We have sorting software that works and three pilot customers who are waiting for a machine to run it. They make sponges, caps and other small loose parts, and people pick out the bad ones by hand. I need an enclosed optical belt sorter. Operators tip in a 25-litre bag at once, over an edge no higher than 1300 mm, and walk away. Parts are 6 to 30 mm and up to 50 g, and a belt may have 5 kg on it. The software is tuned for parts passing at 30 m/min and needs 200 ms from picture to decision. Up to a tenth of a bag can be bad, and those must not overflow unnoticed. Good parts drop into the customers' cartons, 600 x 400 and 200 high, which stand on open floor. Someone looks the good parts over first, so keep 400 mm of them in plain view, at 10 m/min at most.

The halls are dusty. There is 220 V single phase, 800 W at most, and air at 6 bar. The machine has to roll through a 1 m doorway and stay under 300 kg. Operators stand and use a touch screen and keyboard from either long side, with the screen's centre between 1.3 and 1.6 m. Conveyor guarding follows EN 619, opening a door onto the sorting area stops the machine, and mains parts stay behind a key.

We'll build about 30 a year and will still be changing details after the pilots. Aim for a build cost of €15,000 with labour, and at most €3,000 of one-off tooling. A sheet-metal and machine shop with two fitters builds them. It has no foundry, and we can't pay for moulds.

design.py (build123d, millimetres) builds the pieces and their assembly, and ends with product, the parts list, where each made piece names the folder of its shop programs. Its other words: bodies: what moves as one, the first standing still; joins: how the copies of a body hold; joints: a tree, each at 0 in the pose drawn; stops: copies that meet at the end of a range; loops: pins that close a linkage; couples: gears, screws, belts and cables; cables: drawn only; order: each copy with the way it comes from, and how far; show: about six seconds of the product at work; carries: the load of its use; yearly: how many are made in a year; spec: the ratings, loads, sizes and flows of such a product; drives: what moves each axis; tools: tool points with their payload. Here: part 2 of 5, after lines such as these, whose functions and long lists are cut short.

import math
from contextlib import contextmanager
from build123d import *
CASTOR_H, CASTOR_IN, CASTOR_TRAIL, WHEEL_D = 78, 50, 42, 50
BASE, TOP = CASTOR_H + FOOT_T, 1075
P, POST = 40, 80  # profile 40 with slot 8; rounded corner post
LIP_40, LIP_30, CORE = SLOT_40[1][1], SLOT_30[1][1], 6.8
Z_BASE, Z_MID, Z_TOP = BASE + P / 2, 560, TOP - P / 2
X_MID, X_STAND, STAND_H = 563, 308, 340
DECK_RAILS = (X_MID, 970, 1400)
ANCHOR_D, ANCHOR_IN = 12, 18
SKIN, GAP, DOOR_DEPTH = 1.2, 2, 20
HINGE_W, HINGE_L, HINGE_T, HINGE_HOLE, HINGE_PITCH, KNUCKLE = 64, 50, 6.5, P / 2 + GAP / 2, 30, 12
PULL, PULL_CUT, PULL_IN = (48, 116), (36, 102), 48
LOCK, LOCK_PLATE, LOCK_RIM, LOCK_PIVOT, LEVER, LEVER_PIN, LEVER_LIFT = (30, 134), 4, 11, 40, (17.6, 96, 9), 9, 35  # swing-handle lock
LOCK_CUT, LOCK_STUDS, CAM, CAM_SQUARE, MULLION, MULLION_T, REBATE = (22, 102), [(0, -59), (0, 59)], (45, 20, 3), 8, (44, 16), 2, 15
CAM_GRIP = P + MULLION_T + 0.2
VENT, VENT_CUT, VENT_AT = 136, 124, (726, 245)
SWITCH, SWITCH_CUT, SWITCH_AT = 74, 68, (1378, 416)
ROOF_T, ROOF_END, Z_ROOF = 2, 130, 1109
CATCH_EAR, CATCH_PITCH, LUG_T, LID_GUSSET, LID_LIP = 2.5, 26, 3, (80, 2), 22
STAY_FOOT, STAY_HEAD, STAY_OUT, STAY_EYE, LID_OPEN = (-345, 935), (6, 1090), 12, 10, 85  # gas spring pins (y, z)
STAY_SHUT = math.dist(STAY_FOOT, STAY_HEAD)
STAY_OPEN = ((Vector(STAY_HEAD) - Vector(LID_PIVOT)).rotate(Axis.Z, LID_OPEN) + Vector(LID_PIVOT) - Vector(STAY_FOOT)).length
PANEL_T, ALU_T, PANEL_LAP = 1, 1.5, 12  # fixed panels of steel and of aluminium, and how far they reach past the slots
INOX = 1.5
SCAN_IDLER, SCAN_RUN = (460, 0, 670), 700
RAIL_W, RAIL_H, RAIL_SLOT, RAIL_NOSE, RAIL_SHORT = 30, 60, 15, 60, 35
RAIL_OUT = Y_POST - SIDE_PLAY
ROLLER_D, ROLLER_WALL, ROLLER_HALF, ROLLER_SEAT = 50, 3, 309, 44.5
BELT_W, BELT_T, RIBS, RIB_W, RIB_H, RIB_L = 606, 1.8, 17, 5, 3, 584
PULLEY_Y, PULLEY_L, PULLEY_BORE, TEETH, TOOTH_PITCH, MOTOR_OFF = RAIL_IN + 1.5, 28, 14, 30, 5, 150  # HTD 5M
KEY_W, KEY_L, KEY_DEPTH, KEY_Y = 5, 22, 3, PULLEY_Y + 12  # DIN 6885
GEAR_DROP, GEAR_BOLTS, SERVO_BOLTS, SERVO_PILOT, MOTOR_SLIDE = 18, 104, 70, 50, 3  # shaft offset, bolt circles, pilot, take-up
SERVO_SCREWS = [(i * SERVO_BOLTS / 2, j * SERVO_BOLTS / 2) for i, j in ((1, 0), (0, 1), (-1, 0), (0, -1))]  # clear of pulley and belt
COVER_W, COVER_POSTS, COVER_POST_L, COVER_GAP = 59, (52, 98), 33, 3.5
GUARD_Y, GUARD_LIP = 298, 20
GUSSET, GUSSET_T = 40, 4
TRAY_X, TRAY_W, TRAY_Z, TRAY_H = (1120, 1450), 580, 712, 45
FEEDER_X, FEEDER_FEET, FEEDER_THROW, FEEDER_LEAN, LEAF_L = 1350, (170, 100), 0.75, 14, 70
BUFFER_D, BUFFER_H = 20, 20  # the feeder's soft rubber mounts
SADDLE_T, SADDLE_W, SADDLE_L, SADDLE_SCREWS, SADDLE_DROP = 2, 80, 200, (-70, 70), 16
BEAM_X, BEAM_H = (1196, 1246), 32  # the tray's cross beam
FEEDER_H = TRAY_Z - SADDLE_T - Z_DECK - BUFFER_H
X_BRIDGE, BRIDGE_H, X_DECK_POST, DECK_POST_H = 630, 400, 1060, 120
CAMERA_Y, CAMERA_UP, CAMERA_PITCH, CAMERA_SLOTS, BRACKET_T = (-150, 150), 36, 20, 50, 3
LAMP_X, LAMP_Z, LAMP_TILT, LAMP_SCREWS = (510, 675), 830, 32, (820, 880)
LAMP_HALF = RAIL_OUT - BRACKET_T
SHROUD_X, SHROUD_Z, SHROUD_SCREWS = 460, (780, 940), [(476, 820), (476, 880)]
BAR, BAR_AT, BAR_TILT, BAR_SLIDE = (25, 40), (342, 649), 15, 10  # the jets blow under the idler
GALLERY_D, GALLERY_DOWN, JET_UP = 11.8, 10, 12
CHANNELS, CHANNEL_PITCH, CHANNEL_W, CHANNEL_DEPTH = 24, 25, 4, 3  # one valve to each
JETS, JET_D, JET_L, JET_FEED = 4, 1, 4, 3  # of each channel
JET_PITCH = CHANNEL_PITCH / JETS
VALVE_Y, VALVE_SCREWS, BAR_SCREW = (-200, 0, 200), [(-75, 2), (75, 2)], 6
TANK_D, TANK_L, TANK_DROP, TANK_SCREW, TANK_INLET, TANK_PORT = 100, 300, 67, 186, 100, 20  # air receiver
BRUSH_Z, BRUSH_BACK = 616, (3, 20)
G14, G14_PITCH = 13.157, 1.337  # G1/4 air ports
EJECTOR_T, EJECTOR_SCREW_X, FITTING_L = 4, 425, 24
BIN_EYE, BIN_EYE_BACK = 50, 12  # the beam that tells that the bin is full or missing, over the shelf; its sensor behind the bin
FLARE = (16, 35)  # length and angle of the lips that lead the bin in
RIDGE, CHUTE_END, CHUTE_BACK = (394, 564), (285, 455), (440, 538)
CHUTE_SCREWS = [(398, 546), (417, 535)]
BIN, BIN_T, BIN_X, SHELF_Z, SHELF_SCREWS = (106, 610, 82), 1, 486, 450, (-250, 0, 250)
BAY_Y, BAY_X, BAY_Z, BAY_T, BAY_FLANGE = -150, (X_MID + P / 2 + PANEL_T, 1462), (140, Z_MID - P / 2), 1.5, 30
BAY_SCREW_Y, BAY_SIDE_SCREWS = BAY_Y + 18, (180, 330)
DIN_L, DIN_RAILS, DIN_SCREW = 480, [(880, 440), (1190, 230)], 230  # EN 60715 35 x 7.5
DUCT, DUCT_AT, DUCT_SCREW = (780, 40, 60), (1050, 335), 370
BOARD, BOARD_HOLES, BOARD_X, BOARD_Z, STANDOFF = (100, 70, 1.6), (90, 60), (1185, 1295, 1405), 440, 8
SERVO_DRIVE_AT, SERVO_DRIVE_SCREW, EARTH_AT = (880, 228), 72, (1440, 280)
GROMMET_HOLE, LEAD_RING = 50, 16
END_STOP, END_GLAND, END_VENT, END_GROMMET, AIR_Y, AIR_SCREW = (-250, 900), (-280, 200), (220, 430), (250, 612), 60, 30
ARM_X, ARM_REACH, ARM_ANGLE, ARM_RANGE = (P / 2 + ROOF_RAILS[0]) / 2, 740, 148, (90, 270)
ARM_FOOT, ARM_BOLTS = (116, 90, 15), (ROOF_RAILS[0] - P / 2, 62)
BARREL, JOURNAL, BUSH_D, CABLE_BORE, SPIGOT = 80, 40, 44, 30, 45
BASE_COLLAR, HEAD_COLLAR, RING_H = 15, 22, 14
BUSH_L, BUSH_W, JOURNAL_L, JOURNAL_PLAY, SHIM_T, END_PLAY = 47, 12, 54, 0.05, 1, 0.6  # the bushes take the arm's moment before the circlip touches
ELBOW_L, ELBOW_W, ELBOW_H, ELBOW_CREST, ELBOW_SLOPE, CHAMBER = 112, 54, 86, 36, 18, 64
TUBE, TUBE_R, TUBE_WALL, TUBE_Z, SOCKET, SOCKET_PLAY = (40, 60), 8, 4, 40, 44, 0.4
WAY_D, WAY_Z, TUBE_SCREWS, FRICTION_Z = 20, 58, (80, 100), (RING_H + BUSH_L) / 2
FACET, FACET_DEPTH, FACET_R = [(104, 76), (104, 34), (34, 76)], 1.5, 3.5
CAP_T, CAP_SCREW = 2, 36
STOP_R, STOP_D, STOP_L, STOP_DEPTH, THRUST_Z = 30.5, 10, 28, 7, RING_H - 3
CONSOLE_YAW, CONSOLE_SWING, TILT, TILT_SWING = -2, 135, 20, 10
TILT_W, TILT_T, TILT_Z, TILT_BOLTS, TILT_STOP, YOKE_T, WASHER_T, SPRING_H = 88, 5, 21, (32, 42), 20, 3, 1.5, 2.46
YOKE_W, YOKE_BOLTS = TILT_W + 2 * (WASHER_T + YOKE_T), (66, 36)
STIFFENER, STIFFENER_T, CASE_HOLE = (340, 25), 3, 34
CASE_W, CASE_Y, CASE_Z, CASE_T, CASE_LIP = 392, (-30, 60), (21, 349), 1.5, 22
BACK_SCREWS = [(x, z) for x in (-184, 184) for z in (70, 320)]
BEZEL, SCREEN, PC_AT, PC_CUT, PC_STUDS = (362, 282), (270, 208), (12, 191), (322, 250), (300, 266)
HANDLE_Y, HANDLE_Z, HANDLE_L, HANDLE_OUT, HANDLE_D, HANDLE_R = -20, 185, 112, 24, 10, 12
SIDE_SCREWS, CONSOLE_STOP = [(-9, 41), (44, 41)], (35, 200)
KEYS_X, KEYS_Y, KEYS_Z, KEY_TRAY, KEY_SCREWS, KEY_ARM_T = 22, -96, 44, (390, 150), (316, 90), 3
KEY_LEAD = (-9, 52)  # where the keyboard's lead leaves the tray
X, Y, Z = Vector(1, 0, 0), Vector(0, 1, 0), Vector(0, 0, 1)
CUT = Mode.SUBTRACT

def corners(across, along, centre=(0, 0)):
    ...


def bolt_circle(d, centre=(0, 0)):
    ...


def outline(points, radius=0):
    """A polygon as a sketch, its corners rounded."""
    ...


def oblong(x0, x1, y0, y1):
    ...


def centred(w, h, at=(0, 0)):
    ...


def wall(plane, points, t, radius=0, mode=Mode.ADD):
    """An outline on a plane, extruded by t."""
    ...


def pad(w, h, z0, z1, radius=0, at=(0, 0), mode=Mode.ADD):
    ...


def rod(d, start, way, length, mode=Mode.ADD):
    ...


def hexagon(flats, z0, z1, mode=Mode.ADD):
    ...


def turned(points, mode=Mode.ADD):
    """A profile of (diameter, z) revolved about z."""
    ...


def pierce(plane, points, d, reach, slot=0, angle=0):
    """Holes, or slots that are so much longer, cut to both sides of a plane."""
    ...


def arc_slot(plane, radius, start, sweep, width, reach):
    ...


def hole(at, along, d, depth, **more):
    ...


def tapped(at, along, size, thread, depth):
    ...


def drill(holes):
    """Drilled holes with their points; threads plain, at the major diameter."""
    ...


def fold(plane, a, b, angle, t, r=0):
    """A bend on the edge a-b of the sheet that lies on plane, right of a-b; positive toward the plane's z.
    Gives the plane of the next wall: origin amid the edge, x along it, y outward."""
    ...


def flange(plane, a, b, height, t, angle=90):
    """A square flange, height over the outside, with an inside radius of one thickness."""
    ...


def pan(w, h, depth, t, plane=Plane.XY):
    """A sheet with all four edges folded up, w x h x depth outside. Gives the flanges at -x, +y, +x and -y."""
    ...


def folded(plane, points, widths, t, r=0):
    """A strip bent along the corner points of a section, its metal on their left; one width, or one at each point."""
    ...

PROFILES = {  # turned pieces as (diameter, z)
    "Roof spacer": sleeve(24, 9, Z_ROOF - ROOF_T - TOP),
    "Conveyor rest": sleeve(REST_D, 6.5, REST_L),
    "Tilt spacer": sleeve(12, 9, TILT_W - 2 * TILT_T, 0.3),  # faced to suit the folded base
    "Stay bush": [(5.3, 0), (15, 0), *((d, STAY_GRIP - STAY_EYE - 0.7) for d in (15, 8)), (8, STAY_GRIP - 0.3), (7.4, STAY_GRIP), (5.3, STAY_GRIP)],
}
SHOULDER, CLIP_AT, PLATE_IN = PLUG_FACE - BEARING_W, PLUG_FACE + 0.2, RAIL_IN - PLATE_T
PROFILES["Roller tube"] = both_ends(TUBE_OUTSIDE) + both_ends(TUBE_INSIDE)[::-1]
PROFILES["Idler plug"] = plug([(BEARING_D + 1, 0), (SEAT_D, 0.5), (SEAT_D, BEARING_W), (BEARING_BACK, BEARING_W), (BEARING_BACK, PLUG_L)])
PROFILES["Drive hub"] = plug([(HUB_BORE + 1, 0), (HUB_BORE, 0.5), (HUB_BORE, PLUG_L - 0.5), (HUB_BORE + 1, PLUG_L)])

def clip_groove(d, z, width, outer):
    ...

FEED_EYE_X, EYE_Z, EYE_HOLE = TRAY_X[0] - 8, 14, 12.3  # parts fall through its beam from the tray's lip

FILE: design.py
def make_feed_tray():
    with BuildPart() as tray:
        rim = oblong(TRAY_X[0], TRAY_X[1] - 2 * INOX, 2 * INOX - TRAY_W / 2, TRAY_W / 2 - 2 * INOX)
        wall(Plane.XY, rim, INOX)
        for k in range(3):
            flange(Plane.XY, rim[k + 1], rim[k], TRAY_H, INOX)
    return tray.part


def make_tray_beam():
    """With the tray's floor it makes a box, which keeps the tray's first mode near 150 Hz, three times the drive's."""
    front, back = BEAM_X
    with BuildPart() as beam:
        folded(Plane.XZ, [(front, 0), (front, -BEAM_H), (back, -BEAM_H), (back, 0)], TRAY_W - 8, INOX)
    return beam.part


def make_tray_saddle():
    half = SADDLE_W / 2 + SADDLE_T
    with BuildPart() as saddle:
        folded(Plane.YZ.offset(BEAM_X[1] + SADDLE_L / 2 - FEEDER_X), [(half, -26), (half, 0), (-half, 0), (-half, -26)], SADDLE_L, SADDLE_T)
        pierce(Plane.XZ, [(x, -SADDLE_DROP) for x in SADDLE_SCREWS], 7, half)
    return saddle.part


# ---------------------------------------------------------------- vision and ejector

def make_camera_plate():
    with BuildPart() as plate:
        wall(Plane.XY, [(-40, -14), (40, -14), (40, 14), (16, 54), (-16, 54), (-40, 14)], BRACKET_T, 3)
        pierce(Plane.XY, [(side * CAMERA_SLOTS / 2, 0) for side in (-1, 1)], 6.6, BRACKET_T, 8, 90)
        pierce(Plane.XY, [(0, CAMERA_UP + side * CAMERA_PITCH / 2) for side in (-1, 1)], 3.4, BRACKET_T)
    return plate.part


def make_lamp_bracket():
    with BuildPart() as bracket:
        wall(Plane.XY, oblong(SHROUD_X, LAMP_X[1] + 20, LAMP_SCREWS[0] - 15, LAMP_SCREWS[1] + 15), BRACKET_T, 6)
        pierce(Plane.XY, [(X_BRIDGE, z) for z in LAMP_SCREWS] + [(x, LAMP_Z) for x in LAMP_X], 6.6, BRACKET_T)
        pierce(Plane.XY, SHROUD_SCREWS, 6, BRACKET_T)
    return bracket.part


def make_lamp_shroud():
    half, back = LAMP_HALF, SHROUD_X + 26
    with BuildPart() as shroud:
        folded(Plane.XY.offset(sum(SHROUD_Z) / 2), [(back, half), (SHROUD_X, half), (SHROUD_X, -half), (back, -half)], SHROUD_Z[1] - SHROUD_Z[0], INOX)
        pierce(Plane.XZ, SHROUD_SCREWS, 6.4, half)
    return shroud.part


CHANNEL_Y = [(k - (CHANNELS - 1) / 2) * CHANNEL_PITCH for k in range(CHANNELS)]
CHANNEL_L = (JETS - 1) * JET_PITCH
JET_Y = [y - CHANNEL_L / 2 + k * JET_PITCH for y in CHANNEL_Y for k in range(JETS)]
BAR_HOLES = [
    *(hole((-BAR[0] / 2, y, -GALLERY_DOWN), X, 8, BAR[0] / 2) for y in VALVE_Y),
    *(tapped((-BAR[0] / 2, y + along, up), X, 5, 12, 16) for y in VALVE_Y for along, up in VALVE_SCREWS),
    *(tapped((x, end * RAIL_OUT, JET_UP), -Y * end, 6, 14, 18) for end in (-1, 1) for x in (-BAR_SCREW, BAR_SCREW)),
    *(tapped((0, end * RAIL_OUT, -GALLERY_DOWN), -Y * end, G14, 12, 16) | {"pitch": G14_PITCH} for end in (-1, 1)),
]


def make_nozzle_bar():
    """Each valve blows into a channel in the back, which feeds a group of jets; the jets join into one sheet of air before they meet the parts."""
    back, deep = Plane.YZ.offset(-BAR[0] / 2), BAR[0] - JET_L
    with BuildPart() as jet:
        turned([(0, 0), (JET_FEED, 0), (JET_FEED, deep), (JET_D, deep + 0.3 * (JET_FEED - JET_D)), (JET_D, BAR[0]), (0, BAR[0])])
    with BuildPart() as bar:
        Box(BAR[0], 2 * RAIL_OUT, BAR[1])
        pierce(Plane.XZ, [(0, -GALLERY_DOWN)], GALLERY_D, RAIL_OUT)
        drill(BAR_HOLES)
        pierce(back, [(y, JET_UP) for y in CHANNEL_Y], CHANNEL_W, CHANNEL_DEPTH, CHANNEL_L)
        with Locations(*[back.location * Pos(y, JET_UP) for y in JET_Y]):
            add(jet.part, mode=CUT)
    return bar.part


BAR_PLACE = Pos(BAR_AT[0], 0, BAR_AT[1]) * Rot(0, BAR_TILT, 0)


def on_bar(x, z):
    """Where a point of the nozzle bar's section lies, as (x, z)."""
    return tuple((BAR_PLACE * Pos(x, 0, z)).position)[::2]


BAR_SCREWS, GALLERY_AT = [on_bar(x, JET_UP) for x in (-BAR_SCREW, BAR_SCREW)], on_bar(0, -GALLERY_DOWN)
EJECTOR_SCREWS = [(EJECTOR_SCREW_X, SCAN_IDLER[2] + z) for z in (-RAIL_SLOT, RAIL_SLOT)]


def make_ejector_plate():
    """Its slots on the rail set the splitter's ridge, and those at the bar the jets' distance."""
    with BuildPart() as plate:
        wall(Plane.XY, [(312, 625), (385, 523), (427, 523), (427, 570), (442, 636), (442, 700), (380, 700), (312, 676)], EJECTOR_T, 5)
        pierce(Plane.XY, [on_bar(0, JET_UP)], 6.6, EJECTOR_T, 2 * BAR_SCREW + BAR_SLIDE, -BAR_TILT)
        pierce(Plane.XY, [GALLERY_AT], 26, EJECTOR_T, BAR_SLIDE, -BAR_TILT)
        pierce(Plane.XY, EJECTOR_SCREWS, 6.6, EJECTOR_T, 10)
        pierce(Plane.XY, CHUTE_SCREWS, 6, EJECTOR_T)
    return plate.part


def make_splitter_chute():
    """Good parts fall on its long slope; the jets throw rejects over its ridge."""
    with BuildPart() as chute:
        back = folded(Plane.XZ, [CHUTE_END, RIDGE, CHUTE_BACK], 2 * (GUARD_Y - GAP), INOX)[1]
        half, ears = RAIL_OUT - 2 * INOX, (4, 44)
        wall(back, oblong(-half, half, *ears), INOX)
        for way in (-1, 1):
            flange(back, *[(way * half, s) for s in ears][::-way], 26, INOX, -90)
            pierce(Plane.XZ.offset(way * RAIL_OUT), CHUTE_SCREWS, 6.4, INOX)
    return chute.part


BRUSH_SCREWS = [(y, BRUSH_Z) for y in SHELF_SCREWS[::2]]


def make_reject_chute():
    """The slanted ends of its lip lead the bin's rim in."""
    face, widths = X_MID - P / 2, [BIN[1] - 20, BIN[1] + 10, BIN[1] + 10]
    with BuildPart() as chute:
        folded(Plane.XZ, [(face - 11, Z_MID - 25), (face, Z_MID - 14), (face, BRUSH_Z + BRUSH_BACK[1] / 2)], widths, INOX)
        pierce(Plane.YZ.offset(face), [(y, Z_MID) for y in SHELF_SCREWS[::2]], 6.5, INOX)
        pierce(Plane.YZ.offset(face), BRUSH_SCREWS, 6.4, INOX)
    return chute.part


def make_bin_shelf():
    under, back, front = Z_MID - P / 2 - INOX, BIN_X + BIN[0] / 2 + 1, BIN_X - BIN[0] / 2 - 1
    floor, end, long = SHELF_Z - INOX, BIN[1] / 2 - INOX, BIN[1] - 2 * FLARE[0]
    points = [(front - INOX, SHELF_Z + 25), (front - INOX, floor), (back + INOX, floor), (back + INOX, under), (X_MID + PANEL_LAP, under)]
    with BuildPart() as shelf:
        faces, level = folded(Plane.XZ.offset(long / 2 - end), points, long, INOX), Plane.XY.offset(floor)
        for face, (a, b) in zip(faces, ((0, 19), (8, BIN[0] - 3), (8, BIN[2] - 4))):
            wall(face, oblong(0, long / 2 + 3, a, b), INOX)
            wall(fold(face, (long / 2 + 3, b), (long / 2 + 3, a), -FLARE[1], INOX), oblong((a - b) / 2, (b - a) / 2, 0, FLARE[0]), INOX)
        for x in (BIN_X - 35, BIN_X + 35):  # the bin's stops
            flange(level, (x - 11, end), (x + 11, end), 20, INOX)
        wall(level, oblong(BIN_X - 20, BIN_X + 20, 0, end + BIN_EYE_BACK), INOX)
        flange(level, (BIN_X - 20, end + BIN_EYE_BACK), (BIN_X + 20, end + BIN_EYE_BACK), BIN_EYE + 16, INOX)
        pierce(Plane.XZ.offset(-BIN[1] / 2 - BIN_EYE_BACK), [(BIN_X, SHELF_Z + BIN_EYE)], EYE_HOLE, INOX)
        pierce(Plane.XY.offset(under), [(X_MID, y) for y in SHELF_SCREWS], 6.5, INOX)
    return shelf.part


def make_reject_bin():
    with BuildPart() as drawer:
        front = pan(*BIN, BIN_T)[3]
        half, top = BIN[0] / 2 - 2 * BIN_T, BIN[2] - 2 * BIN_T
        flange(front, (-half, top), (half, top), 20, BIN_T, -90)  # grip
        pierce(Plane.XZ.offset(-BIN[1] / 2), [(0, BIN_EYE)], 6, BIN_T)  # for the beam
    return drawer.part


# ---------------------------------------------------------------- electrical bay

BAY_FACE = Plane.XZ.offset(-BAY_Y)
DIN_SCREWS = [(x + side * DIN_SCREW, z) for x, z in DIN_RAILS for side in (-1, 1)]
DUCT_SCREWS = [(DUCT_AT[0] + side * DUCT_SCREW, DUCT_AT[1]) for side in (-1, 1)]
DRIVE_SCREWS = [(SERVO_DRIVE_AT[0], SERVO_DRIVE_AT[1] + side * SERVO_DRIVE_SCREW) for side in (-1, 1)]
BOARD_SCREWS = [at for x in BOARD_X for at in corners(*BOARD_HOLES, (x, BOARD_Z))]


def make_mounting_plate():
    with BuildPart() as plate:
        pan(BAY_X[1] - BAY_X[0], BAY_Z[1] - BAY_Z[0], BAY_FLANGE, BAY_T, Plane((sum(BAY_X) / 2, BAY_Y, sum(BAY_Z) / 2), X, Y))
        pierce(BAY_FACE, DIN_SCREWS + DUCT_SCREWS + DRIVE_SCREWS, 6.4, BAY_T)
        pierce(BAY_FACE, BOARD_SCREWS, 4.2, BAY_T)
        pierce(BAY_FACE, [EARTH_AT], 4, BAY_T)
        pierce(Plane.XY.offset(BAY_Z[1]), [(x, BAY_SCREW_Y) for x in DECK_RAILS[1:]], 6.5, BAY_T, 6)
        pierce(Plane.YZ.offset(BAY_X[0]), [(BAY_SCREW_Y, z) for z in BAY_SIDE_SCREWS], 6.4, BAY_T)
    return plate.part


def make_valve_board():
    with BuildPart() as board:
        pad(*BOARD[:2], 0, BOARD[2])
        pierce(Plane.XY, corners(*BOARD_HOLES), 3.5, BOARD[2])
    return board.part


# ---------------------------------------------------------------- swing arm and console

ARM_FOOT_HOLES = [hole((*at, ARM_FOOT[2]), -Z, 9, ARM_FOOT[2] + 1) for at in corners(*ARM_BOLTS)]


def make_arm_foot():
    with BuildPart() as foot:
        pad(*ARM_FOOT[:2], 0, ARM_FOOT[2], 4)
        pierce(Plane.XY, [(0, 0)], SPIGOT + 0.4, ARM_FOOT[2])
        drill(ARM_FOOT_HOLES)
    return foot.part


SPINDLE_GROOVE = (37.5, BUSH_L + SHIM_T + END_PLAY, 1.85)  # DIN 471 40 x 1.75
COLLAR_SEAM = (BARREL - 3, -1, 1.1)
SPINDLE_TOP = [(BARREL - 2, THRUST_Z - 0.3), (BARREL - 2.6, THRUST_Z), (JOURNAL - JOURNAL_PLAY, THRUST_Z), (JOURNAL - JOURNAL_PLAY, JOURNAL_L - 1), (JOURNAL - 2, JOURNAL_L),
               (CABLE_BORE + 2, JOURNAL_L), (CABLE_BORE, JOURNAL_L - 1)]
PROFILES["Base spindle"] = [(CABLE_BORE, -BASE_COLLAR - 8), (SPIGOT - 1, -BASE_COLLAR - 8), (SPIGOT, -BASE_COLLAR - 7.5), (SPIGOT, -BASE_COLLAR),
                            (BARREL - 2, -BASE_COLLAR), *SPINDLE_TOP]
PROFILES["Console spindle"] = [(CABLE_BORE, -HEAD_COLLAR), (BARREL - 4, -HEAD_COLLAR), (BARREL - 2, 1 - HEAD_COLLAR), *SPINDLE_TOP]
PROFILES["Thrust ring"] = [(JOURNAL + 0.5, THRUST_Z), (BARREL - 2, THRUST_Z), (BARREL - 2, RING_H - 0.5), (BARREL - 3, RING_H), (JOURNAL + 0.5, RING_H)]
# An elbow's stop track gives one pin the console's swing; at the base two pins shorten it to the arm's.
BASE_PINS, HEAD_PINS = (ARM_RANGE[1] - CONSOLE_SWING, ARM_RANGE[0] + CONSOLE_SWING), (CONSOLE_YAW - ARM_ANGLE + 180,)


def pin_places(angles, z):
    return [Vector(STOP_R, 0, z).rotate(Axis.Z, angle) for angle in angles]


def pin_holes(angles):
    return [hole(at, -Z, STOP_D - 0.2, 21, ream=STOP_D - 0.02) for at in pin_places(angles, THRUST_Z)]


HEAD_HOLES = [*pin_holes(HEAD_PINS), *(tapped((*at, -HEAD_COLLAR), Z, 6, 10, 13) for at in corners(*TILT_BOLTS))]


def make_base_spindle():
    with BuildPart() as spindle:
        turned(PROFILES["Base spindle"])
        clip_groove(*SPINDLE_GROOVE, JOURNAL)
        clip_groove(*COLLAR_SEAM, BARREL)
        drill(pin_holes(BASE_PINS))
    return spindle.part


def make_console_spindle():
    with BuildPart() as spindle:
        turned(PROFILES["Console spindle"])
        clip_groove(*SPINDLE_GROOVE, JOURNAL)
        clip_groove(*COLLAR_SEAM, BARREL)
        drill(HEAD_HOLES)
    return spindle.part


RING_HOLES = [hole(at, Z, STOP_D + 0.5, RING_H - THRUST_Z + 1) for at in pin_places(BASE_PINS, THRUST_Z)]


def make_thrust_ring():
    with BuildPart() as ring:
        turned(PROFILES["Thrust ring"])
        drill(RING_HOLES)
    return ring.part


CAP_SEAT = Plane((0, 0, ELBOW_H - ELBOW_CREST * math.tan(math.radians(ELBOW_SLOPE))), X.rotate(Axis.Y, -ELBOW_SLOPE), Z.rotate(Axis.Y, -ELBOW_SLOPE))
CAP_SCREWS = [(0, -CAP_SCREW), (0, CAP_SCREW)]
ELBOW_HOLES = [*(hole((x, 0, 0), Z, 9, 12) for x in TUBE_SCREWS), tapped((0, -BARREL / 2, FRICTION_Z), Y, 8, 21, 24)]
CAP_HOLES = [tapped(CAP_SEAT.from_local_coords(at), -CAP_SEAT.z_dir, 3, 8, 10) for at in CAP_SCREWS]
SOCKET_MOUTH = centred(TUBE[0] + SOCKET_PLAY, TUBE[1] + SOCKET_PLAY, (0, TUBE_Z))
RECESS, TRACK_W = BARREL + 2, STOP_D + 0.4


def elbow_plan():
    with BuildSketch() as plan:
        Circle(BARREL / 2)
        Rectangle(ELBOW_L, ELBOW_W, align=(Align.MIN, Align.CENTER))
        fillet([v for v in plan.vertices() if abs(v.Y) > 1 and v.X < BARREL], 12)
        fillet(plan.vertices().group_by(Axis.X)[-1], 3)
    return plan.sketch


def make_elbow():
    """Its swivel on z, the socket for the tube toward +x."""
    plan = elbow_plan()
    with BuildPart() as elbow:
        extrude(plan, amount=ELBOW_H)
        seat = [(RECESS, 0), (RECESS, RING_H), (BUSH_D + 1, RING_H), (BUSH_D, RING_H + 0.5), (BUSH_D, BUSH_L)]
        turned([(0, 0), *seat, (CHAMBER, BUSH_L), (CHAMBER, ELBOW_H), (0, ELBOW_H)], CUT)
        wall(CAP_SEAT, centred(2 * BARREL, 2 * BARREL), ELBOW_H, mode=CUT)
        wall(Plane.YZ.offset(ELBOW_L - SOCKET), SOCKET_MOUTH, SOCKET, TUBE_R, CUT)
        rod(WAY_D, (0, 0, WAY_Z), X, ELBOW_L, CUT)
        for offset in (ELBOW_W / 2 - FACET_DEPTH, -ELBOW_W / 2):
            wall(Plane.XZ.offset(offset), FACET, FACET_DEPTH, FACET_R, CUT)
        arc_slot(Plane.XY.offset(RING_H), STOP_R, -CONSOLE_SWING, 2 * CONSOLE_SWING, TRACK_W, STOP_DEPTH)
        drill(ELBOW_HOLES + CAP_HOLES)
    return elbow.part


def make_elbow_cap():
    with BuildPart() as cap:
        with BuildSketch():
            SlotOverall(BARREL + 4, BARREL)
            add(outline(oblong(ELBOW_CREST + 1, BARREL, -BARREL, BARREL)), mode=CUT)
        extrude(amount=CAP_T)
        pierce(Plane.XY, CAP_SCREWS, 3.4, CAP_T)
    return cap.part


TUBE_START = ELBOW_L - SOCKET
TUBE_L = ARM_REACH - 2 * TUBE_START
TUBE_HOLES = [hole((TUBE_L / 2 + end * (ARM_REACH / 2 - x), 0, end * TUBE[1] / 2), -Z * end, 9, TUBE_WALL + 1) for end in (-1, 1) for x in TUBE_SCREWS]
NUT_BAR = (SOCKET - 2, 22, 10)
NUT_BAR_HOLES = [tapped((x - TUBE_START - 1, 0, NUT_BAR[2] / 2), -Z, 8, NUT_BAR[2] + 3, NUT_BAR[2] + 6) for x in TUBE_SCREWS]


def make_arm_tube():
    with BuildPart() as tube:
        wall(Plane.YZ, centred(*TUBE), TUBE_L, TUBE_R)
        wall(Plane.YZ, centred(TUBE[0] - 2 * TUBE_WALL, TUBE[1] - 2 * TUBE_WALL), TUBE_L, TUBE_R - TUBE_WALL, CUT)
        drill(TUBE_HOLES)
    return tube.part


def make_nut_bar():
    """It lies in the tube's end, and draws it onto the floor of the elbow's socket."""
    with BuildPart() as bar:
        wall(Plane.YZ, centred(*NUT_BAR[1:]), NUT_BAR[0])
        drill(NUT_BAR_HOLES)
    return bar.part


def clevis(width, depth, cheek, t, plane=Plane.XY):
    """A web with two equal cheeks folded up; cheek: its free corners as (y, height over the web's underside)."""
    half = width / 2 - 2 * t
    wall(plane, centred(2 * half, depth), t)
    for way in (-1, 1):
        face = fold(plane, (way * half, way * depth / 2), (way * half, -way * depth / 2), 90, t)
        wall(face, [(-way * y, z - 2 * t) for y, z in [(-depth / 2, 2 * t), (depth / 2, 2 * t), *cheek]], t)


TILT_HOLES = [*(hole((way * TILT_W / 2, 0, TILT_Z), -X * way, 8.2, TILT_T + 1) for way in (-1, 1)), tapped((-TILT_W / 2, -TILT_STOP, TILT_Z), X, 5, TILT_T + 2, TILT_T + 4)]


def make_tilt_base():
    with BuildPart() as base:
        clevis(TILT_W, 64, [(32, 16), (8, TILT_Z + 12), (-26, TILT_Z + 12), (-32, TILT_Z + 6)], TILT_T)
        pierce(Plane.XY, corners(*TILT_BOLTS), 6.6, TILT_T)
        pierce(Plane.XY, [(0, 0)], CABLE_BORE + 4, TILT_T)
        drill(TILT_HOLES)
    return base.part


def make_tilt_yoke():
    """About the tilt axis, its web under the case."""
    drop = CASE_Z[0]
    with BuildPart() as yoke:
        clevis(YOKE_W, 56, [(28, drop + 12), (22, drop + 18), (-4, drop + 14), (-28, 14)], YOKE_T, Plane((0, 0, drop), X, -Z))
        pierce(Plane.XY.offset(drop), corners(*YOKE_BOLTS), 6.4, YOKE_T)
        pierce(Plane.XY.offset(drop), [(0, 0)], CASE_HOLE + 6, YOKE_T)
        pierce(Plane.YZ, [(0, 0)], 8.3, YOKE_W)
        arc_slot(Plane.YZ.offset(-YOKE_W / 2), TILT_STOP, 180 + TILT - TILT_SWING, 2 * TILT_SWING, 6.3, YOKE_T)
    return yoke.part


HANDLE_SCREWS = [(HANDLE_Y, HANDLE_Z + side * HANDLE_L / 2) for side in (-1, 1)]

def make_console_case():
    high, deep, front = CASE_Z[1] - CASE_Z[0], CASE_Y[1] - CASE_Y[0], Plane.XZ.offset(-CASE_Y[0])
    with BuildPart() as case:
        sides = pan(CASE_W, high, deep - 2 * CASE_T, CASE_T, Plane((0, CASE_Y[0], sum(CASE_Z) / 2), X, Y))
        for side in sides[::2]:
            flange(side, (2 * CASE_T - high / 2, deep - 4 * CASE_T), (high / 2 - 2 * CASE_T, deep - 4 * CASE_T), CASE_LIP, CASE_T)
        for side in sides[1::2]:
            wall(side, oblong(2 * CASE_T - CASE_W / 2, CASE_W / 2 - 2 * CASE_T, 0, deep - 2 * CASE_T), CASE_T)
        wall(front.offset(-CASE_T), centred(*PC_CUT, PC_AT), CASE_T, 2, CUT)
        pierce(front, corners(*PC_STUDS, PC_AT), 5, CASE_T)
        pierce(Plane.XY.offset(CASE_Z[0]), corners(*YOKE_BOLTS), 6, CASE_T)
        pierce(Plane.XY.offset(CASE_Z[0]), [(0, 0)], CASE_HOLE, CASE_T)
        pierce(Plane.YZ, SIDE_SCREWS, 6.4, CASE_W)
        pierce(Plane.YZ.offset(-CASE_W / 2), HANDLE_SCREWS, 6, CASE_T)
        pierce(Plane.YZ.offset(CASE_W / 2), [CONSOLE_STOP], 22.3, CASE_T)
        pierce(Plane.XZ.offset(-CASE_Y[1]), BACK_SCREWS, 6.4, CASE_T)
    return case.part


def make_console_stiffener():
    """It lies on the case's floor, and takes the yoke's moment to the walls."""
    floor, back = CASE_Z[0] + CASE_T, CASE_Y[1] - 4
    with BuildPart() as stiffener:
        folded(Plane.YZ, [(CASE_Y[0] + 4, floor), (back, floor), (back, floor + STIFFENER[1])], STIFFENER[0], STIFFENER_T)
        pierce(Plane.XY.offset(floor), corners(*YOKE_BOLTS), 6, STIFFENER_T)
        pierce(Plane.XY.offset(floor), [(0, 0)], CASE_HOLE, STIFFENER_T)
    return stiffener.part


def make_console_back():
    with BuildPart() as back:
        pad(CASE_W - 4, CASE_Z[1] - CASE_Z[0] - 4, 0, SKIN, 3, (0, sum(CASE_Z) / 2))
        pierce(Plane.XY, BACK_SCREWS, 6.5, SKIN)
        pierce(Plane.XY, [(x, z) for x in range(-100, 101, 20) for z in (85, 295)], 4, SKIN, 30, 90)  # vents
    return back.part


HANDLE_HOLES = [tapped((end * HANDLE_L / 2, 0, 0), Z, 5, 10, 12) for end in (-1, 1)]


def make_console_handle():
    with BuildPart() as handle:
        with BuildLine(Plane.XZ):
            FilletPolyline((-HANDLE_L / 2, 0), (-HANDLE_L / 2, HANDLE_OUT), (HANDLE_L / 2, HANDLE_OUT), (HANDLE_L / 2, 0), radius=HANDLE_R)
        with BuildSketch():
            with Locations((-HANDLE_L / 2, 0)):
                Circle(HANDLE_D / 2)
        sweep()
        drill(HANDLE_HOLES)
    return handle.part


def make_keyboard_bracket(side):
    """Level, about the tilt axis: a cheek on the case's side and a shelf folded in under the tray."""
    cheek = Plane.YZ.offset(side * CASE_W / 2 - (side < 0) * KEY_ARM_T)
    holes = [tuple(Vector(at).rotate(Axis.Z, -TILT))[:2] for at in SIDE_SCREWS]
    root, tip, heel = KEYS_Z - 2 * KEY_ARM_T, KEYS_Y - 62, KEYS_Y + 66
    with BuildPart() as bracket:
        wall(cheek, [(tip, root - 12), (-26, 16), (58, 4), (70, 30), (2, 55), (-14, root), (tip, root)], KEY_ARM_T)
        flange(cheek, (tip, root), (heel, root), 52, KEY_ARM_T, -90 * side)
        pierce(cheek, holes, 6, KEY_ARM_T)
        pierce(Plane.XY.offset(KEYS_Z), corners(*KEY_SCREWS, (0, KEYS_Y)), 6.5, KEY_ARM_T)
    return bracket.part


def make_left_keyboard_bracket():
    return make_keyboard_bracket(-1)


def make_right_keyboard_bracket():
    return make_keyboard_bracket(1)


def make_keyboard_tray():
    with BuildPart() as tray:
        pan(*KEY_TRAY, 14, SKIN)
        pierce(Plane.XY, corners(*KEY_SCREWS, (-KEYS_X, 0)), 6, SKIN)
        pierce(Plane.XY, [KEY_LEAD], 18, SKIN)
    return tray.part


# ---------------------------------------------------------------- standard parts and bought units

BUTTON_HEADS = {3: (5.7, 1.65, 2), 5: (9.5, 2.75, 3), 6: (10.5, 3.3, 4), 8: (14, 4.4, 5)}  # diameter, height, key
SUNK_HEADS = {5: (11.2, 3.1, 3), 8: (17.92, 4.96, 5)}
CAP_HEADS = {5: (8.5, 5, 4), 6: (10, 6, 5), 8: (13, 8, 6)}


def shank(d, length):
    return [(0, -length), (0.8 * d, -length), (d, 0.1 * d - length)]


def make_button_screw(d, length):
    head, high, key = BUTTON_HEADS[d]
    with BuildPart() as screw:
        turned([*shank(d, length), (d, 0), (head, 0), (0.9 * head, 0.4 * high), (0.55 * head, high), (0, high)])
        hexagon(key, 0.4 * high, high, CUT)
    return screw.part


def make_sunk_screw(d, length):
    head, high, key = SUNK_HEADS[d]
    with BuildPart() as screw:
        turned([*shank(d, length), (d, -high), (head, 0), (0, 0)])
        hexagon(key, -0.6 * high, 0, CUT)
    return screw.part


def make_cap_screw(d, length):
    head, high, key = CAP_HEADS[d]
    with BuildPart() as screw:
        turned([*shank(d, length), (d, 0), (head, 0), (head, high), (0, high)])
        hexagon(key, high / 2, high, CUT)
    return screw.part


def make_set_screw(d, length):
    with BuildPart() as screw:
        turned([*shank(d, length), (d, 0), (0, 0)])
        hexagon(d / 2, -d / 2, 0, CUT)
    return screw.part


def make_guard_bolt():
    with BuildPart() as bolt:
        turned([*shank(6, 10), (6, 0), (14.2, 0), (14.2, 1.1), (9, 2.2), (0, 2.2)])
        hexagon(10, 0, 6.6)
    return bolt.part


def make_shoulder_screw():
    with BuildPart() as screw:
        turned([*shank(5, 6), (5, 0), (6, 0), (6, 5), (10, 5), (10, 9.5), (0, 9.5)])
        hexagon(3, 7, 9.5, CUT)
    return screw.part


def make_spring_washer():
    with BuildPart() as washer:
        turned([(8.4, SPRING_H - 2), (16, 0), (18, 0), (18, 2), (11, SPRING_H), (8.4, SPRING_H)])
    return washer.part


def make_ring(bore, outer, high):
    with BuildPart() as ring:
        turned(oblong(bore, outer, 0, high))
    return ring.part


def make_nut(d, flats, high, rim=0):
    with BuildPart() as nut:
        hexagon(flats, 0, high)
        if rim:
            turned([(0, 0), (rim, 0), (rim, 0.8), (flats - 1, 1.6), (0, 1.6)])
        rod(d, (0, 0, 0), Z, high, CUT)
    return nut.part


STUD_FLANGE = 1.2


def make_weld_stud():
    with BuildPart() as stud:
        turned([(0, 0), (5.5, 0), (5.5, STUD_FLANGE), (4, STUD_FLANGE), (4, 11.6), (3.2, 12), (0, 12)])
    return stud.part


def make_clinch_nut():
    with BuildPart() as nut:
        turned([(5, -0.9), (6.4, -0.9), (6.4, 0), (8.7, 0), (8.7, 2), (5, 2)])
    return nut.part


def make_hammer_nut(d, long=19, thick=5, bevel=2.5, neck=2.2, wide=7.8):
    with BuildPart() as nut:
        half = [(long / 2 - bevel, -thick), (long / 2, bevel - thick), (long / 2, 0)]
        wall(Plane.YZ.offset(-wide / 2), half + [(-y, z) for y, z in half[::-1]], wide)
        for across, high, mode in ((long, -thick, Mode.INTERSECT), (wide, neck, Mode.ADD)):
            with BuildSketch() as plan:
                Rectangle(wide, across)
                fillet([v for v in plan.vertices() if v.X * v.Y > 0], wide * 0.45)  # it turns one way only
            extrude(amount=high, mode=mode)
        pierce(Plane.XY, [(0, 0)], d, thick)
    return nut.part


def make_slot_nut():
    with BuildPart() as nut:
        half = [(4.3, -6.4), (6.75, -4), (6.75, 0), (3.9, 0), (3.9, 1.2)]
        wall(Plane.YZ.offset(-8), half + [(-y, z) for y, z in half[::-1]], 22)
        pierce(Plane.XY, [(0, 0)], 8, 7)
    return nut.part


def make_anchor_barrel():
    with BuildPart() as barrel:
        rod(ANCHOR_D - 0.2, (-P / 4, 0, ANCHOR_IN), X, P / 2)
        rod(CORE, (0, 0, 0), Z, 2 * ANCHOR_IN, CUT)
        with BuildSketch(Plane.YZ.offset(P / 4)):  # the socket of its cone-point screw
            with Locations((0, ANCHOR_IN)):
                RegularPolygon(2, 6, major_radius=False)
        extrude(amount=-3, mode=CUT)
    return barrel.part


def make_anchor_pin():
    """Its head is drawn against the lips of the slot, and its neck centres it there."""
    head = [(0, -LIP_40 - 5), (17, -LIP_40 - 5), (20, -LIP_40 - 3.5), (20, -LIP_40), (8, -LIP_40), (8, -0.5)]
    with BuildPart() as pin:
        turned([*head, (CORE - 0.1, -0.5), (CORE - 0.1, ANCHOR_IN + 8), (CORE - 2, ANCHOR_IN + 9), (0, ANCHOR_IN + 9)])
    return pin.part


def make_gusset():
    with BuildPart() as gusset:
        g, t = GUSSET, GUSSET_T
        wall(Plane.XY.offset(-RAIL_H / 2), [(0, 0), (g, 0), (g, t), (t, t), (t, g), (0, g)], RAIL_H)
        for z in (-RAIL_H / 2, RAIL_H / 2 - 3):
            wall(Plane.XY.offset(z), [(t, t), (g, t), (t, g)], 3)
        for plane in (Plane.XZ, Plane.YZ):
            pierce(plane, [(P / 2, -RAIL_SLOT), (P / 2, RAIL_SLOT)], 6.6, t, 4)
    return gusset.part


PAD_X = -9


def make_castor_stem():
    with BuildPart() as stem:
        turned([(0, 62), (30, 62), (30, 66), (20, 66), (20, 74), (64, 74), (64, CASTOR_H), (12, CASTOR_H), (12, CASTOR_H + 14), (10, CASTOR_H + 15), (0, CASTOR_H + 15)])
    return stem.part


def make_castor_body():
    with BuildPart() as body:
        rod(64, (PAD_X, 0, 10), Z, 48)
        turned([(0, 56), (72, 56), (66, 74), (0, 74)])
        wall(Plane.XZ.offset(-22), [(0, 12), (CASTOR_TRAIL + 14, 12), (CASTOR_TRAIL + 10, 38), (28, 68), (0, 68)], 44, 9)
        rod(WHEEL_D + 4, (CASTOR_TRAIL, -12.7, WHEEL_D / 2), Y, 25.4, CUT)
        rod(50, (PAD_X, 0, 0), Z, 52, CUT)
        wall(Plane.YZ.offset(PAD_X - 40), centred(80, 24, (0, 40)), 56, 3, CUT)  # the thumbwheel's window
        rod(8, (CASTOR_TRAIL, -23, WHEEL_D / 2), Y, 46)
        turned([(0, 61.8), (30.4, 61.8), (30.4, 66.1), (20.1, 66.1), (20.1, 74), (0, 74)], CUT)
    return body.part


def make_castor_wheel():
    with BuildPart() as wheel:
        rod(WHEEL_D, (CASTOR_TRAIL, -12.5, WHEEL_D / 2), Y, 25)
        fillet(wheel.edges().filter_by(GeomType.CIRCLE), 3)
        pierce(Plane.XZ, [(CASTOR_TRAIL, WHEEL_D / 2)], 8.1, 13)
    return wheel.part


def make_castor_thumbwheel():
    with BuildPart() as wheel:
        rod(49, (PAD_X, 0, 36), Z, 16)
        pierce(Plane.XY.offset(44), [Vector(PAD_X, 0) + (X * 26).rotate(Axis.Z, 45 * k) for k in range(8)], 6, 9)
        rod(12, (PAD_X, 0, 0), Z, 52, CUT)
    return wheel.part


def make_castor_pad():
    with BuildPart() as foot:
        rod(44, (PAD_X, 0, 0), Z, 16)
        rod(12, (PAD_X, 0, 0), Z, 52)
    return foot.part


def hinge_leaf(side):
    wall(Plane.XY, oblong(side * (KNUCKLE / 2 + 0.5), side * HINGE_W / 2, -HINGE_L / 2, HINGE_L / 2), HINGE_T, 2)
    drill([hole((side * HINGE_HOLE, y * HINGE_PITCH / 2, HINGE_T), -Z, 5.5, HINGE_T, countersink=SUNK_HEADS[5][0]) for y in (-1, 1)])


def knuckle(side, y0, y1):
    rod(KNUCKLE, (0, y0, HINGE_T), Y, y1 - y0)
    wall(Plane.XY.offset(1), oblong(0, side * 10, y0, y1), HINGE_T - 1)


def make_frame_leaf():
    with BuildPart() as leaf:
        hinge_leaf(-1)
        knuckle(-1, -HINGE_L / 2, -12)
        knuckle(-1, 12, HINGE_L / 2)
        rod(5, (0, -12, HINGE_T), Y, 24)
    return leaf.part


def make_door_leaf():
    with BuildPart() as leaf:
        hinge_leaf(1)
        knuckle(1, -11.9, 11.9)
        rod(5.1, (0, -12, HINGE_T), Y, 24, CUT)
    return leaf.part


def barbs(half, wide):
    """Two sprung hooks that catch behind a door's skin."""
    for side in (-1, 1):
        hook = [(half - 1, -SKIN), (half + 0.6, -SKIN), (half - 0.2, -SKIN - 4), (half - 1, -SKIN - 4)]
        wall(Plane.XZ.offset(-wide / 2), [(side * x, z) for x, z in hook], wide)


def pocket(rim, cut, depth, proud, radius):
    pad(*rim, 0, proud, radius)
    pad(cut[0] - 0.3, cut[1] - 0.3, -depth, 0, 3)
    pad(cut[0] - 3, cut[1] - 3, 1.4 - depth, proud, 2, mode=CUT)
    barbs(cut[0] / 2, 16)


def make_pull():
    with BuildPart() as pull:
        pocket(PULL, PULL_CUT, 16, 2.5, 6)
        chamfer(pull.faces().sort_by(Axis.Z)[-1].outer_wire().edges(), 1.5)
    return pull.part


def lock_sector(d, z0, z1, angle, mode=Mode.ADD):
    revolve(Plane.XZ * outline(oblong(0, d / 2, z0, z1)), Axis.Z, angle, mode=mode)


def make_lock_case():
    """About the spindle, the door's face on z = 0. The lever lies in its cradle, where the key cylinder holds it."""
    half, top, foot = LOCK[0] / 2, LOCK[1] / 2 - LOCK_PIVOT, -LOCK[1] / 2 - LOCK_PIVOT
    side = [(half - 8, foot), (half, foot + 8), (half, top - 8), (half - 8, top)]
    with BuildPart() as case:
        wall(Plane.XY, side + [(-x, y) for x, y in side[::-1]], LOCK_RIM, 5)
        chamfer(case.faces().sort_by(Axis.Z)[-1].edges(), 3)
        wall(Plane.XY.offset(LOCK_PLATE), oblong(-LEVER[0] / 2 - 0.2, LEVER[0] / 2 + 0.2, -LEVER[1] - 1, 0), LOCK_RIM, mode=CUT)
        rod(LOCK[0] - 3, (0, 0, LOCK_PLATE), Z, LOCK_RIM, CUT)
        pad(12, 12, LOCK_PLATE, LEVER_PIN - LEVER[2] / 2, at=(0, 10 - LEVER[1]))
        pad(LOCK_CUT[0] - 0.4, LOCK_CUT[1] - 0.4, -18, 0, 3, (0, -LOCK_PIVOT))
        rod(18, (0, 0, 0), -Z, CAM_GRIP - 4)
        pierce(Plane.XY, [(0, 0)], 12.1, CAM_GRIP)
        lock_sector(17.4, -14.1, -9.9, 180, CUT)  # the quarter turn's stops
        for x, y in LOCK_STUDS:
            rod(4, (x, y - LOCK_PIVOT, 0), -Z, 8)
    return case.part


def make_lock_spindle():
    with BuildPart() as spindle:
        rod(12, (0, 0, LOCK_PLATE - 1), -Z, CAM_GRIP + LOCK_PLATE - 1)
        pad(CAM_SQUARE, CAM_SQUARE, 0.2 - CAM_GRIP - CAM[2], LEVER_PIN + 4)
        rod(4, (-LEVER[0] / 2, 0, LEVER_PIN), X, LEVER[0])
        lock_sector(17, -14, -10, 90)
        rod(5, (0, 0, -CAM_GRIP - CAM[2]), Z, 13, CUT)
    return spindle.part


def make_lock_lever():
    wide, long, thick = LEVER
    heel, face = (LEVER_PIN - LOCK_PLATE) / math.sin(math.radians(LEVER_LIFT)), Plane.XY.offset(LEVER_PIN + thick / 2)
    with BuildPart() as lever:
        wall(face.offset(-thick), oblong(-wide / 2, wide / 2, -long, 0), thick)
        wall(face.offset(-thick / 2), oblong(-wide / 2, wide / 2, 0, heel), thick / 2)
        rod(thick, (-wide / 2, 0, LEVER_PIN), X, wide)
        pad(CAM_SQUARE + 0.2, 2 * heel + 1, 0, LEVER_PIN + thick, mode=CUT)
        pierce(Plane.YZ, [(0, LEVER_PIN)], 4.1, wide)
        pierce(face, [(0, 14 - long)], 13, 0.5)  # key cylinder
        pierce(face, [(0, 14 - long)], 2, 4, 6, 90)
    return lever.part


def make_lock_cam():
    with BuildPart() as cam:
        wall(Plane.XY, oblong(-CAM[0], CAM[1] / 2, -CAM[1] / 2, CAM[1] / 2), CAM[2], 6)
        wall(Plane.XZ.offset(-CAM[1] / 2), [(-CAM[0], CAM[2] - 1.5), (4 - CAM[0], CAM[2]), (-CAM[0], CAM[2])], CAM[1], mode=CUT)
        wall(Plane.YZ.offset(-CAM[0]), [(CAM[1] / 2, CAM[2] - 1.5), (CAM[1] / 2, CAM[2]), (CAM[1] / 2 - 5, CAM[2])], CAM[0] / 2, mode=CUT)  # lead-in
        pad(CAM_SQUARE + 0.1, CAM_SQUARE + 0.1, 0, CAM[2], mode=CUT)
    return cam.part


def make_wing_nut():
    wing = [(4, 1), (13, 7), (13, 13), (7, 13), (3, 6)]
    with BuildPart() as nut:
        turned([(0, 0), (11, 0), (8, 6.5), (0, 6.5)])
        for side in (-1, 1):
            wall(Plane.XZ.offset(-1.15), [(side * x, z) for x, z in wing], 2.3, 2)
        pierce(Plane.XY, [(0, 0)], 5, 13)
    return nut.part


def make_vent_grille():
    with BuildPart() as grille:
        pad(VENT, VENT, 0, 5, 5)
        chamfer(grille.faces().sort_by(Axis.Z)[-1].edges(), 2)
        pad(VENT_CUT - 0.3, VENT_CUT - 0.3, -12, 0, 3)
        pad(VENT_CUT - 3, VENT_CUT - 3, -10.5, 3, 2, mode=CUT)  # room for the filter mat
        rod(112, (0, 0, -12), Z, 2, CUT)
        pierce(Plane.XY.offset(4), [(0, 9.5 * (k - 4.5)) for k in range(10)], 5, 2, 88)
        barbs(VENT_CUT / 2, 16)
    return grille.part


def make_vent_fan():
    with BuildPart() as fan:
        pad(120, 120, -37, -12, 6)
        rod(114, (0, 0, -37), Z, 25, CUT)
        rod(42, (0, 0, -37), Z, 22)
        for size in ((116, 5), (5, 116)):
            pad(*size, -37, -34)
        for k in range(7):
            wall(Plane(Rot(0, 0, k * 360 / 7) * Pos(0, 0, -24) * Rot(30, 0, 0)), [(18, -7), (53, -14), (53, 14), (18, 7)], 1.2)
    return fan.part


def make_main_switch():
    with BuildPart() as switch:
        pocket((SWITCH, SWITCH), (SWITCH_CUT, SWITCH_CUT), 19.4, 1.5, 2)
        pad(48, 48, -60, -19.4, 3)
        turned([(0, -40), (12.4, -40), (12.4, -35.9), (8.1, -35.9), (8.1, -18), (0, -18)], CUT)
        for at in ((8, 30), (-30, -8)):  # the handle's stops
            pad(4, 4, -18, -10, at=at)
    return switch.part


def make_switch_handle():
    with BuildPart() as handle:
        turned([(0, -39.8), (12, -39.8), (12, -36), (8, -36), (8, -17.9), (56, -17.9), (56, -14), (0, -14)])
        pad(12, 62, -15, -1, 1)
    return handle.part


def make_door_catch():
    with BuildPart() as catch:
        pad(40, 52, 0, CATCH_EAR, 3, (0, 16))
        pad(40, 16, SKIN - P, 0, 3, (0, 34))
        pierce(Plane.XY, [(-CATCH_PITCH / 2, 0), (CATCH_PITCH / 2, 0)], 5.5, CATCH_EAR)
    return catch.part


def make_lid_catch():
    with BuildPart() as catch:
        pad(40, 20, 0, CATCH_EAR, 3)
        pad(14, 20, 0, Z_ROOF - SKIN - TOP)
        pierce(Plane.XY, [(-CATCH_PITCH / 2, 0), (CATCH_PITCH / 2, 0)], 5.5, CATCH_EAR)
    return catch.part


STAY_PISTON = 260


def stay_eye(x, way):
    pad(16, 8, -STAY_EYE / 2, STAY_EYE / 2, at=(x + way * 12, 0))
    for d, mode in ((16, Mode.ADD), (8.1, CUT)):
        rod(d, (x, 0, -STAY_EYE / 2), Z, STAY_EYE, mode)


def make_gas_spring_rod():
    with BuildPart() as part:
        rod(7.9, (20, 0, 0), X, STAY_PISTON - 20)
        rod(15, (STAY_PISTON, 0, 0), X, 6)
        stay_eye(0, 1)
    return part.part


def make_gas_spring_tube():
    gland = STAY_PISTON - (STAY_OPEN - STAY_SHUT)
    with BuildPart() as part:
        rod(18, (gland - 10, 0, 0), X, STAY_SHUT - gland - 10)
        rod(15.1, (gland, 0, 0), X, STAY_PISTON + 20 - gland, CUT)
        rod(8, (0, 0, 0), X, STAY_PISTON, CUT)
        stay_eye(STAY_SHUT, -1)
    return part.part


def make_circlip(groove_d, t, back, lug):
    with BuildPart() as ring:
        rod(groove_d + 1.6 * back, (0, 0.2 * back, 0), Z, t)
        pad(3 * lug, lug + 1, 0, t, 1, (0, (1 - groove_d - lug) / 2))
        rod(groove_d, (0, 0, 0), Z, t, CUT)
        pad(0.9 * lug, groove_d, 0, t, at=(0, -groove_d / 2), mode=CUT)
    return ring.part


def make_belt(run, ribs=0):
    out = ROLLER_D / 2 + BELT_T
    with BuildPart() as belt:
        with BuildSketch(Plane.XZ):
            with Locations((run / 2, 0)):
                SlotCenterToCenter(run, 2 * out)
                SlotCenterToCenter(run, ROLLER_D, mode=CUT)
        extrude(amount=BELT_W / 2, both=True)
        lap = run + math.pi * out
        for k in range(ribs):
            half, s = divmod(k * 2 * lap / ribs, lap)
            seat = Pos(run / 2, 0, 0) * Rot(0, 180 * half, 0) * Pos(min(s, run) - run / 2, 0, 0) * Rot(0, math.degrees(max(s - run, 0) / out), 0)
            wall(Plane(seat).offset(out - 0.5), centred(RIB_W, RIB_L), RIB_H + 0.5)
    return belt.part


PITCH_R, PULLEY_OD, PULLEY_HUB = TEETH * TOOTH_PITCH / (2 * math.pi), 46.6, 8


def make_pulley(bore):
    with BuildPart() as pulley:
        turned([(bore, 0), (33, 0), (33, PULLEY_HUB), (51, PULLEY_HUB), (51, 9.5), (PULLEY_OD, 9.5), (PULLEY_OD, 26.5), (51, 26.5), (51, PULLEY_L), (bore, PULLEY_L)])
        with BuildSketch(Plane.XY.offset(9.5)):
            with PolarLocations(PULLEY_OD / 2, TEETH):
                SlotOverall(4.3, 3.1)
        extrude(amount=17, mode=CUT)
        wall(Plane.XY, oblong(0, bore / 2 + 2.3, -KEY_W / 2, KEY_W / 2), PULLEY_L, mode=CUT)
        rod(5, (0, 0, PULLEY_HUB / 2), Y, 20, CUT)
    return pulley.part


def make_timing_belt():
    lap = MOTOR_OFF + math.pi * PITCH_R
    with BuildPart() as belt:
        with BuildSketch():
            SlotCenterToCenter(MOTOR_OFF, 2 * PITCH_R + 2.3)
            SlotCenterToCenter(MOTOR_OFF, PULLEY_OD, mode=CUT)
            steps = [(k + 0.5) * TOOTH_PITCH for k in range(round(lap / TOOTH_PITCH))]
            with Locations(*[Rot(0, 0, half) * Pos(min(s, MOTOR_OFF) - MOTOR_OFF / 2, 0) * Rot(0, 0, -math.degrees(max(s - MOTOR_OFF, 0) / PITCH_R)) * Pos(0, PULLEY_OD / 2 - 0.6)
                             for half in (0, 180) for s in steps]):
                Rectangle(2.2, 2)
        extrude(amount=7.5, both=True)
    return belt.part


def shaft_key(d, z):
    with BuildSketch(Plane.YZ.offset(d / 2 - KEY_DEPTH)) as sketch:
        with Locations((0, z)):
            SlotOverall(KEY_L, KEY_W, rotation=90)
    extrude(sketch.sketch, amount=KEY_W)


def make_key():
    with BuildPart() as key:
        shaft_key(PULLEY_BORE, 0)
    return key.part


def make_motor_shaft(d):
    with BuildPart() as shaft:
        turned([(0, -30), (26, -30), (26, -20), (17, -20), (17, PULLEY_Y - PLATE_IN), (d, PULLEY_Y - PLATE_IN), (d, 39.5), (d - 1, 40), (0, 40)])
        shaft_key(d, KEY_Y - PLATE_IN)
    return shaft.part


def output_bore():
    turned([(0, -30.1), (26.4, -30.1), (26.4, -19.9), (17.06, -19.9), (17.06, 10), (0, 10)], CUT)


def make_gearmotor():
    with BuildPart() as motor:
        pad(90, 90, -70, 0, 6, (GEAR_DROP, 0))
        rod(86, (GEAR_DROP, 0, -70), -Z, 90)
        rod(90, (GEAR_DROP, 0, -160), -Z, 30)
        pad(50, 36, -118, -72, 3, (GEAR_DROP, -54))
        rod(34, (0, 0, 0), Z, 6)
        output_bore()
        pierce(Plane.XY, bolt_circle(GEAR_BOLTS, (GEAR_DROP, 0)), 6, 14)
    return motor.part


def make_servo():
    with BuildPart() as motor:
        turned([(0, 3), (SERVO_PILOT, 3), (SERVO_PILOT, 0), (60, 0), (60, -56), (0, -56)])
        wall(Plane.XY.offset(-12).rotated((0, 0, 45)), centred(62, 62), 12, 6)
        pad(60, 60, -160, -56, 7)
        rod(54, (0, 0, -160), -Z, 28)
        for z in (-140, -174):
            rod(16, (20, 0, z), X, 24)
        output_bore()
        pierce(Plane.XY, SERVO_SCREWS, 5, 12)
    return motor.part


def make_cover_post():
    with BuildPart() as post:
        hexagon(8, 0, COVER_POST_L)
        rod(5, (0, 0, 0), -Z, 8)
        rod(5, (0, 0, COVER_POST_L), -Z, 12, CUT)
    return post.part


def make_buffer():
    with BuildPart() as buffer:
        rod(BUFFER_D, (0, 0, 0), Z, BUFFER_H)
        for z in (0, BUFFER_H):
            pierce(Plane.XY.offset(z), [(0, 0)], 6, 7.5)
    return buffer.part


def leaf_plane(side):
    return Plane(Pos(side * 80 - 7, 25, 3) * Rot(0, FEEDER_LEAN, 0) * Plane.XZ.location)


def make_feeder_base():
    with BuildPart() as base:
        pad(200, 130, 0, 6, 8)
        pad(150, 70, 6, 48, 3)
        for side, long in ((-1, 44), (1, 12)):  # the magnet, and the stop that faces it
            pad(long, 56, 48, 72, at=(side * (10 + FEEDER_THROW * math.cos(math.radians(FEEDER_LEAN)) + long / 2), 0))
            wall(leaf_plane(side), oblong(-3, 3, 0, LEAF_L), 50)
        pierce(Plane.XY, corners(*FEEDER_FEET), 7, 6)
    return base.part


def make_feeder_armature():
    with BuildPart() as top:
        wall(Plane.YZ.offset(-100), centred(SADDLE_W, 26, (0, FEEDER_H - 13)), 200, 3)
        pad(20, 56, 52, FEEDER_H - 26)
        for side in (-1, 1):
            wall(leaf_plane(side), oblong(-6, 6, LEAF_L, LEAF_L + 12), 50)
            pierce(Plane.XZ.offset(side * SADDLE_W / 2), [(x, FEEDER_H + SADDLE_T - SADDLE_DROP) for x in SADDLE_SCREWS], 6, 13)
    return top.part


CAMERA = (29, 42)


def make_camera():
    with BuildPart() as camera:
        pad(*CAMERA, 0, CAMERA[0], 1)
        for d, long in ((24, 40), (28, 30)):
            rod(d, (0, -CAMERA[1] / 2 - 40, CAMERA[0] / 2), Y, long)
        pierce(Plane.XY, [(0, -CAMERA_PITCH / 2), (0, CAMERA_PITCH / 2)], 3, 6.5)
    return camera.part


def make_lamp():
    with BuildPart() as lamp:
        pad(32, 24, -LAMP_HALF, LAMP_HALF, 2)
        pad(24, 3, 20 - LAMP_HALF, LAMP_HALF - 20, at=(0, 12), mode=CUT)
        for side in (-1, 1):
            pad(3, 8, 20 - LAMP_HALF, LAMP_HALF - 20, at=(side * 8, -12), mode=CUT)
            pierce(Plane.XY.offset(side * LAMP_HALF), [(0, 0)], 6, 12)
    return lamp.part


VALVE_BASE, VALVE_DEEP = 25, 50


def make_valve_block():
    ports = [(k - 3.5) * CHANNEL_PITCH for k in range(8)]
    with BuildPart() as block:
        pad(8 * CHANNEL_PITCH - 0.4, BAR[1], 0, VALVE_BASE, 2)
        for x in ports:
            rod(20, (x, -GALLERY_DOWN, VALVE_BASE), Z, VALVE_DEEP - VALVE_BASE)
        pad(44, 12, VALVE_BASE, VALVE_DEEP, 2, (0, JET_UP + 2))
        pierce(Plane.XY, [(x, JET_UP) for x in ports], 3, 8)
        pierce(Plane.XY, [(0, -GALLERY_DOWN)], 8, 12)
        pierce(Plane.XY, VALVE_SCREWS, 5.5, VALVE_BASE)
    return block.part


def make_air_receiver():
    """Its feet on z = 0, its axis along x; an outlet in each end, the inlet in its side, the drain opposite the feet."""
    end = TANK_L / 2 + TANK_PORT
    with BuildPart() as tank:
        rod(TANK_D, (-TANK_L / 2, 0, TANK_DROP), X, TANK_L)
        fillet(tank.edges().filter_by(GeomType.CIRCLE), 8)
        rod(21, (-end, 0, TANK_DROP), X, 2 * end)
        rod(16, (TANK_INLET, 0, TANK_DROP), Y, TANK_D / 2 + TANK_PORT)
        rod(14, (0, 0, TANK_DROP), Z, TANK_D / 2 + 14)
        for side in (-1, 1):
            wall(Plane.XY, oblong(side * (TANK_L / 2 - 24), side * (TANK_SCREW + 12), -15, 15), 4)
            pad(4, 30, 0, TANK_DROP, at=(side * (TANK_L / 2 - 22), 0))
        rod(TANK_D - 6, (4 - TANK_L / 2, 0, TANK_DROP), X, TANK_L - 8, CUT)
        pierce(Plane.YZ, [(0, TANK_DROP)], 9, end)
        rod(6, (TANK_INLET, 0, TANK_DROP), Y, TANK_D, CUT)
        pierce(Plane.XY, [(-TANK_SCREW, 0), (TANK_SCREW, 0)], 6.6, 4)
    return tank.part


def make_belt_brush():
    thick, high = BRUSH_BACK
    with BuildPart() as brush:
        pad(BELT_W, high, 0, thick, at=(0, BRUSH_Z))
        wall(Plane.XY.offset(0.75), oblong(-BELT_W / 2, BELT_W / 2, BRUSH_Z, SCAN_IDLER[2] - ROLLER_D / 2 - BELT_T), 1.5)
        pierce(Plane.XY, BRUSH_SCREWS, 5.5, thick, 5, 90)
    return brush.part


def make_threaded_body(d, thread, flats, collar, outer, high, bore=0):
    """A plug, fitting, gland or sensor: its thread below z = 0, its hexagon and body above."""
    with BuildPart() as body:
        rod(d, (0, 0, 0), -Z, thread)
        hexagon(flats, 0, collar)
        rod(outer, (0, 0, 0), Z, high)
        if bore:
            pierce(Plane.XY, [(0, 0)], bore, thread + high)
    return body.part


def make_reflector():
    with BuildPart() as reflector:
        pad(30, 30, 0, 1, 2)
    return reflector.part


def make_grommet(t, neck=GROMMET_HOLE, leads=()):
    """With leads (place, diameter) it is shut by a membrane, which each of them pierces."""
    lip, bore = neck + 4, neck - 6
    with BuildPart() as grommet:
        turned([(bore, -2), (neck, -2), (lip, -0.8), (lip, 0), (neck, 0), (neck, t), (lip, t), (lip, t + 2), (bore, t + 2)])
        if leads:
            rod(bore, (0, 0, 0), -Z, 2)
        for at, d in leads:
            pierce(Plane.XY, [at], d, 2)
    return grommet.part


def make_stop_button():
    with BuildPart() as button:
        turned([(0, -44), (20, -44), (20, -13), (22, -13), (22, 0), (29, 0), (29, 8), (18, 8), (18, 15), (30, 15), (30, 24), (22, 28), (0, 28)])
    return button.part


AIR_AXIS, AIR_HALF = (END_GROMMET[1] - Z_MID, 40), 105
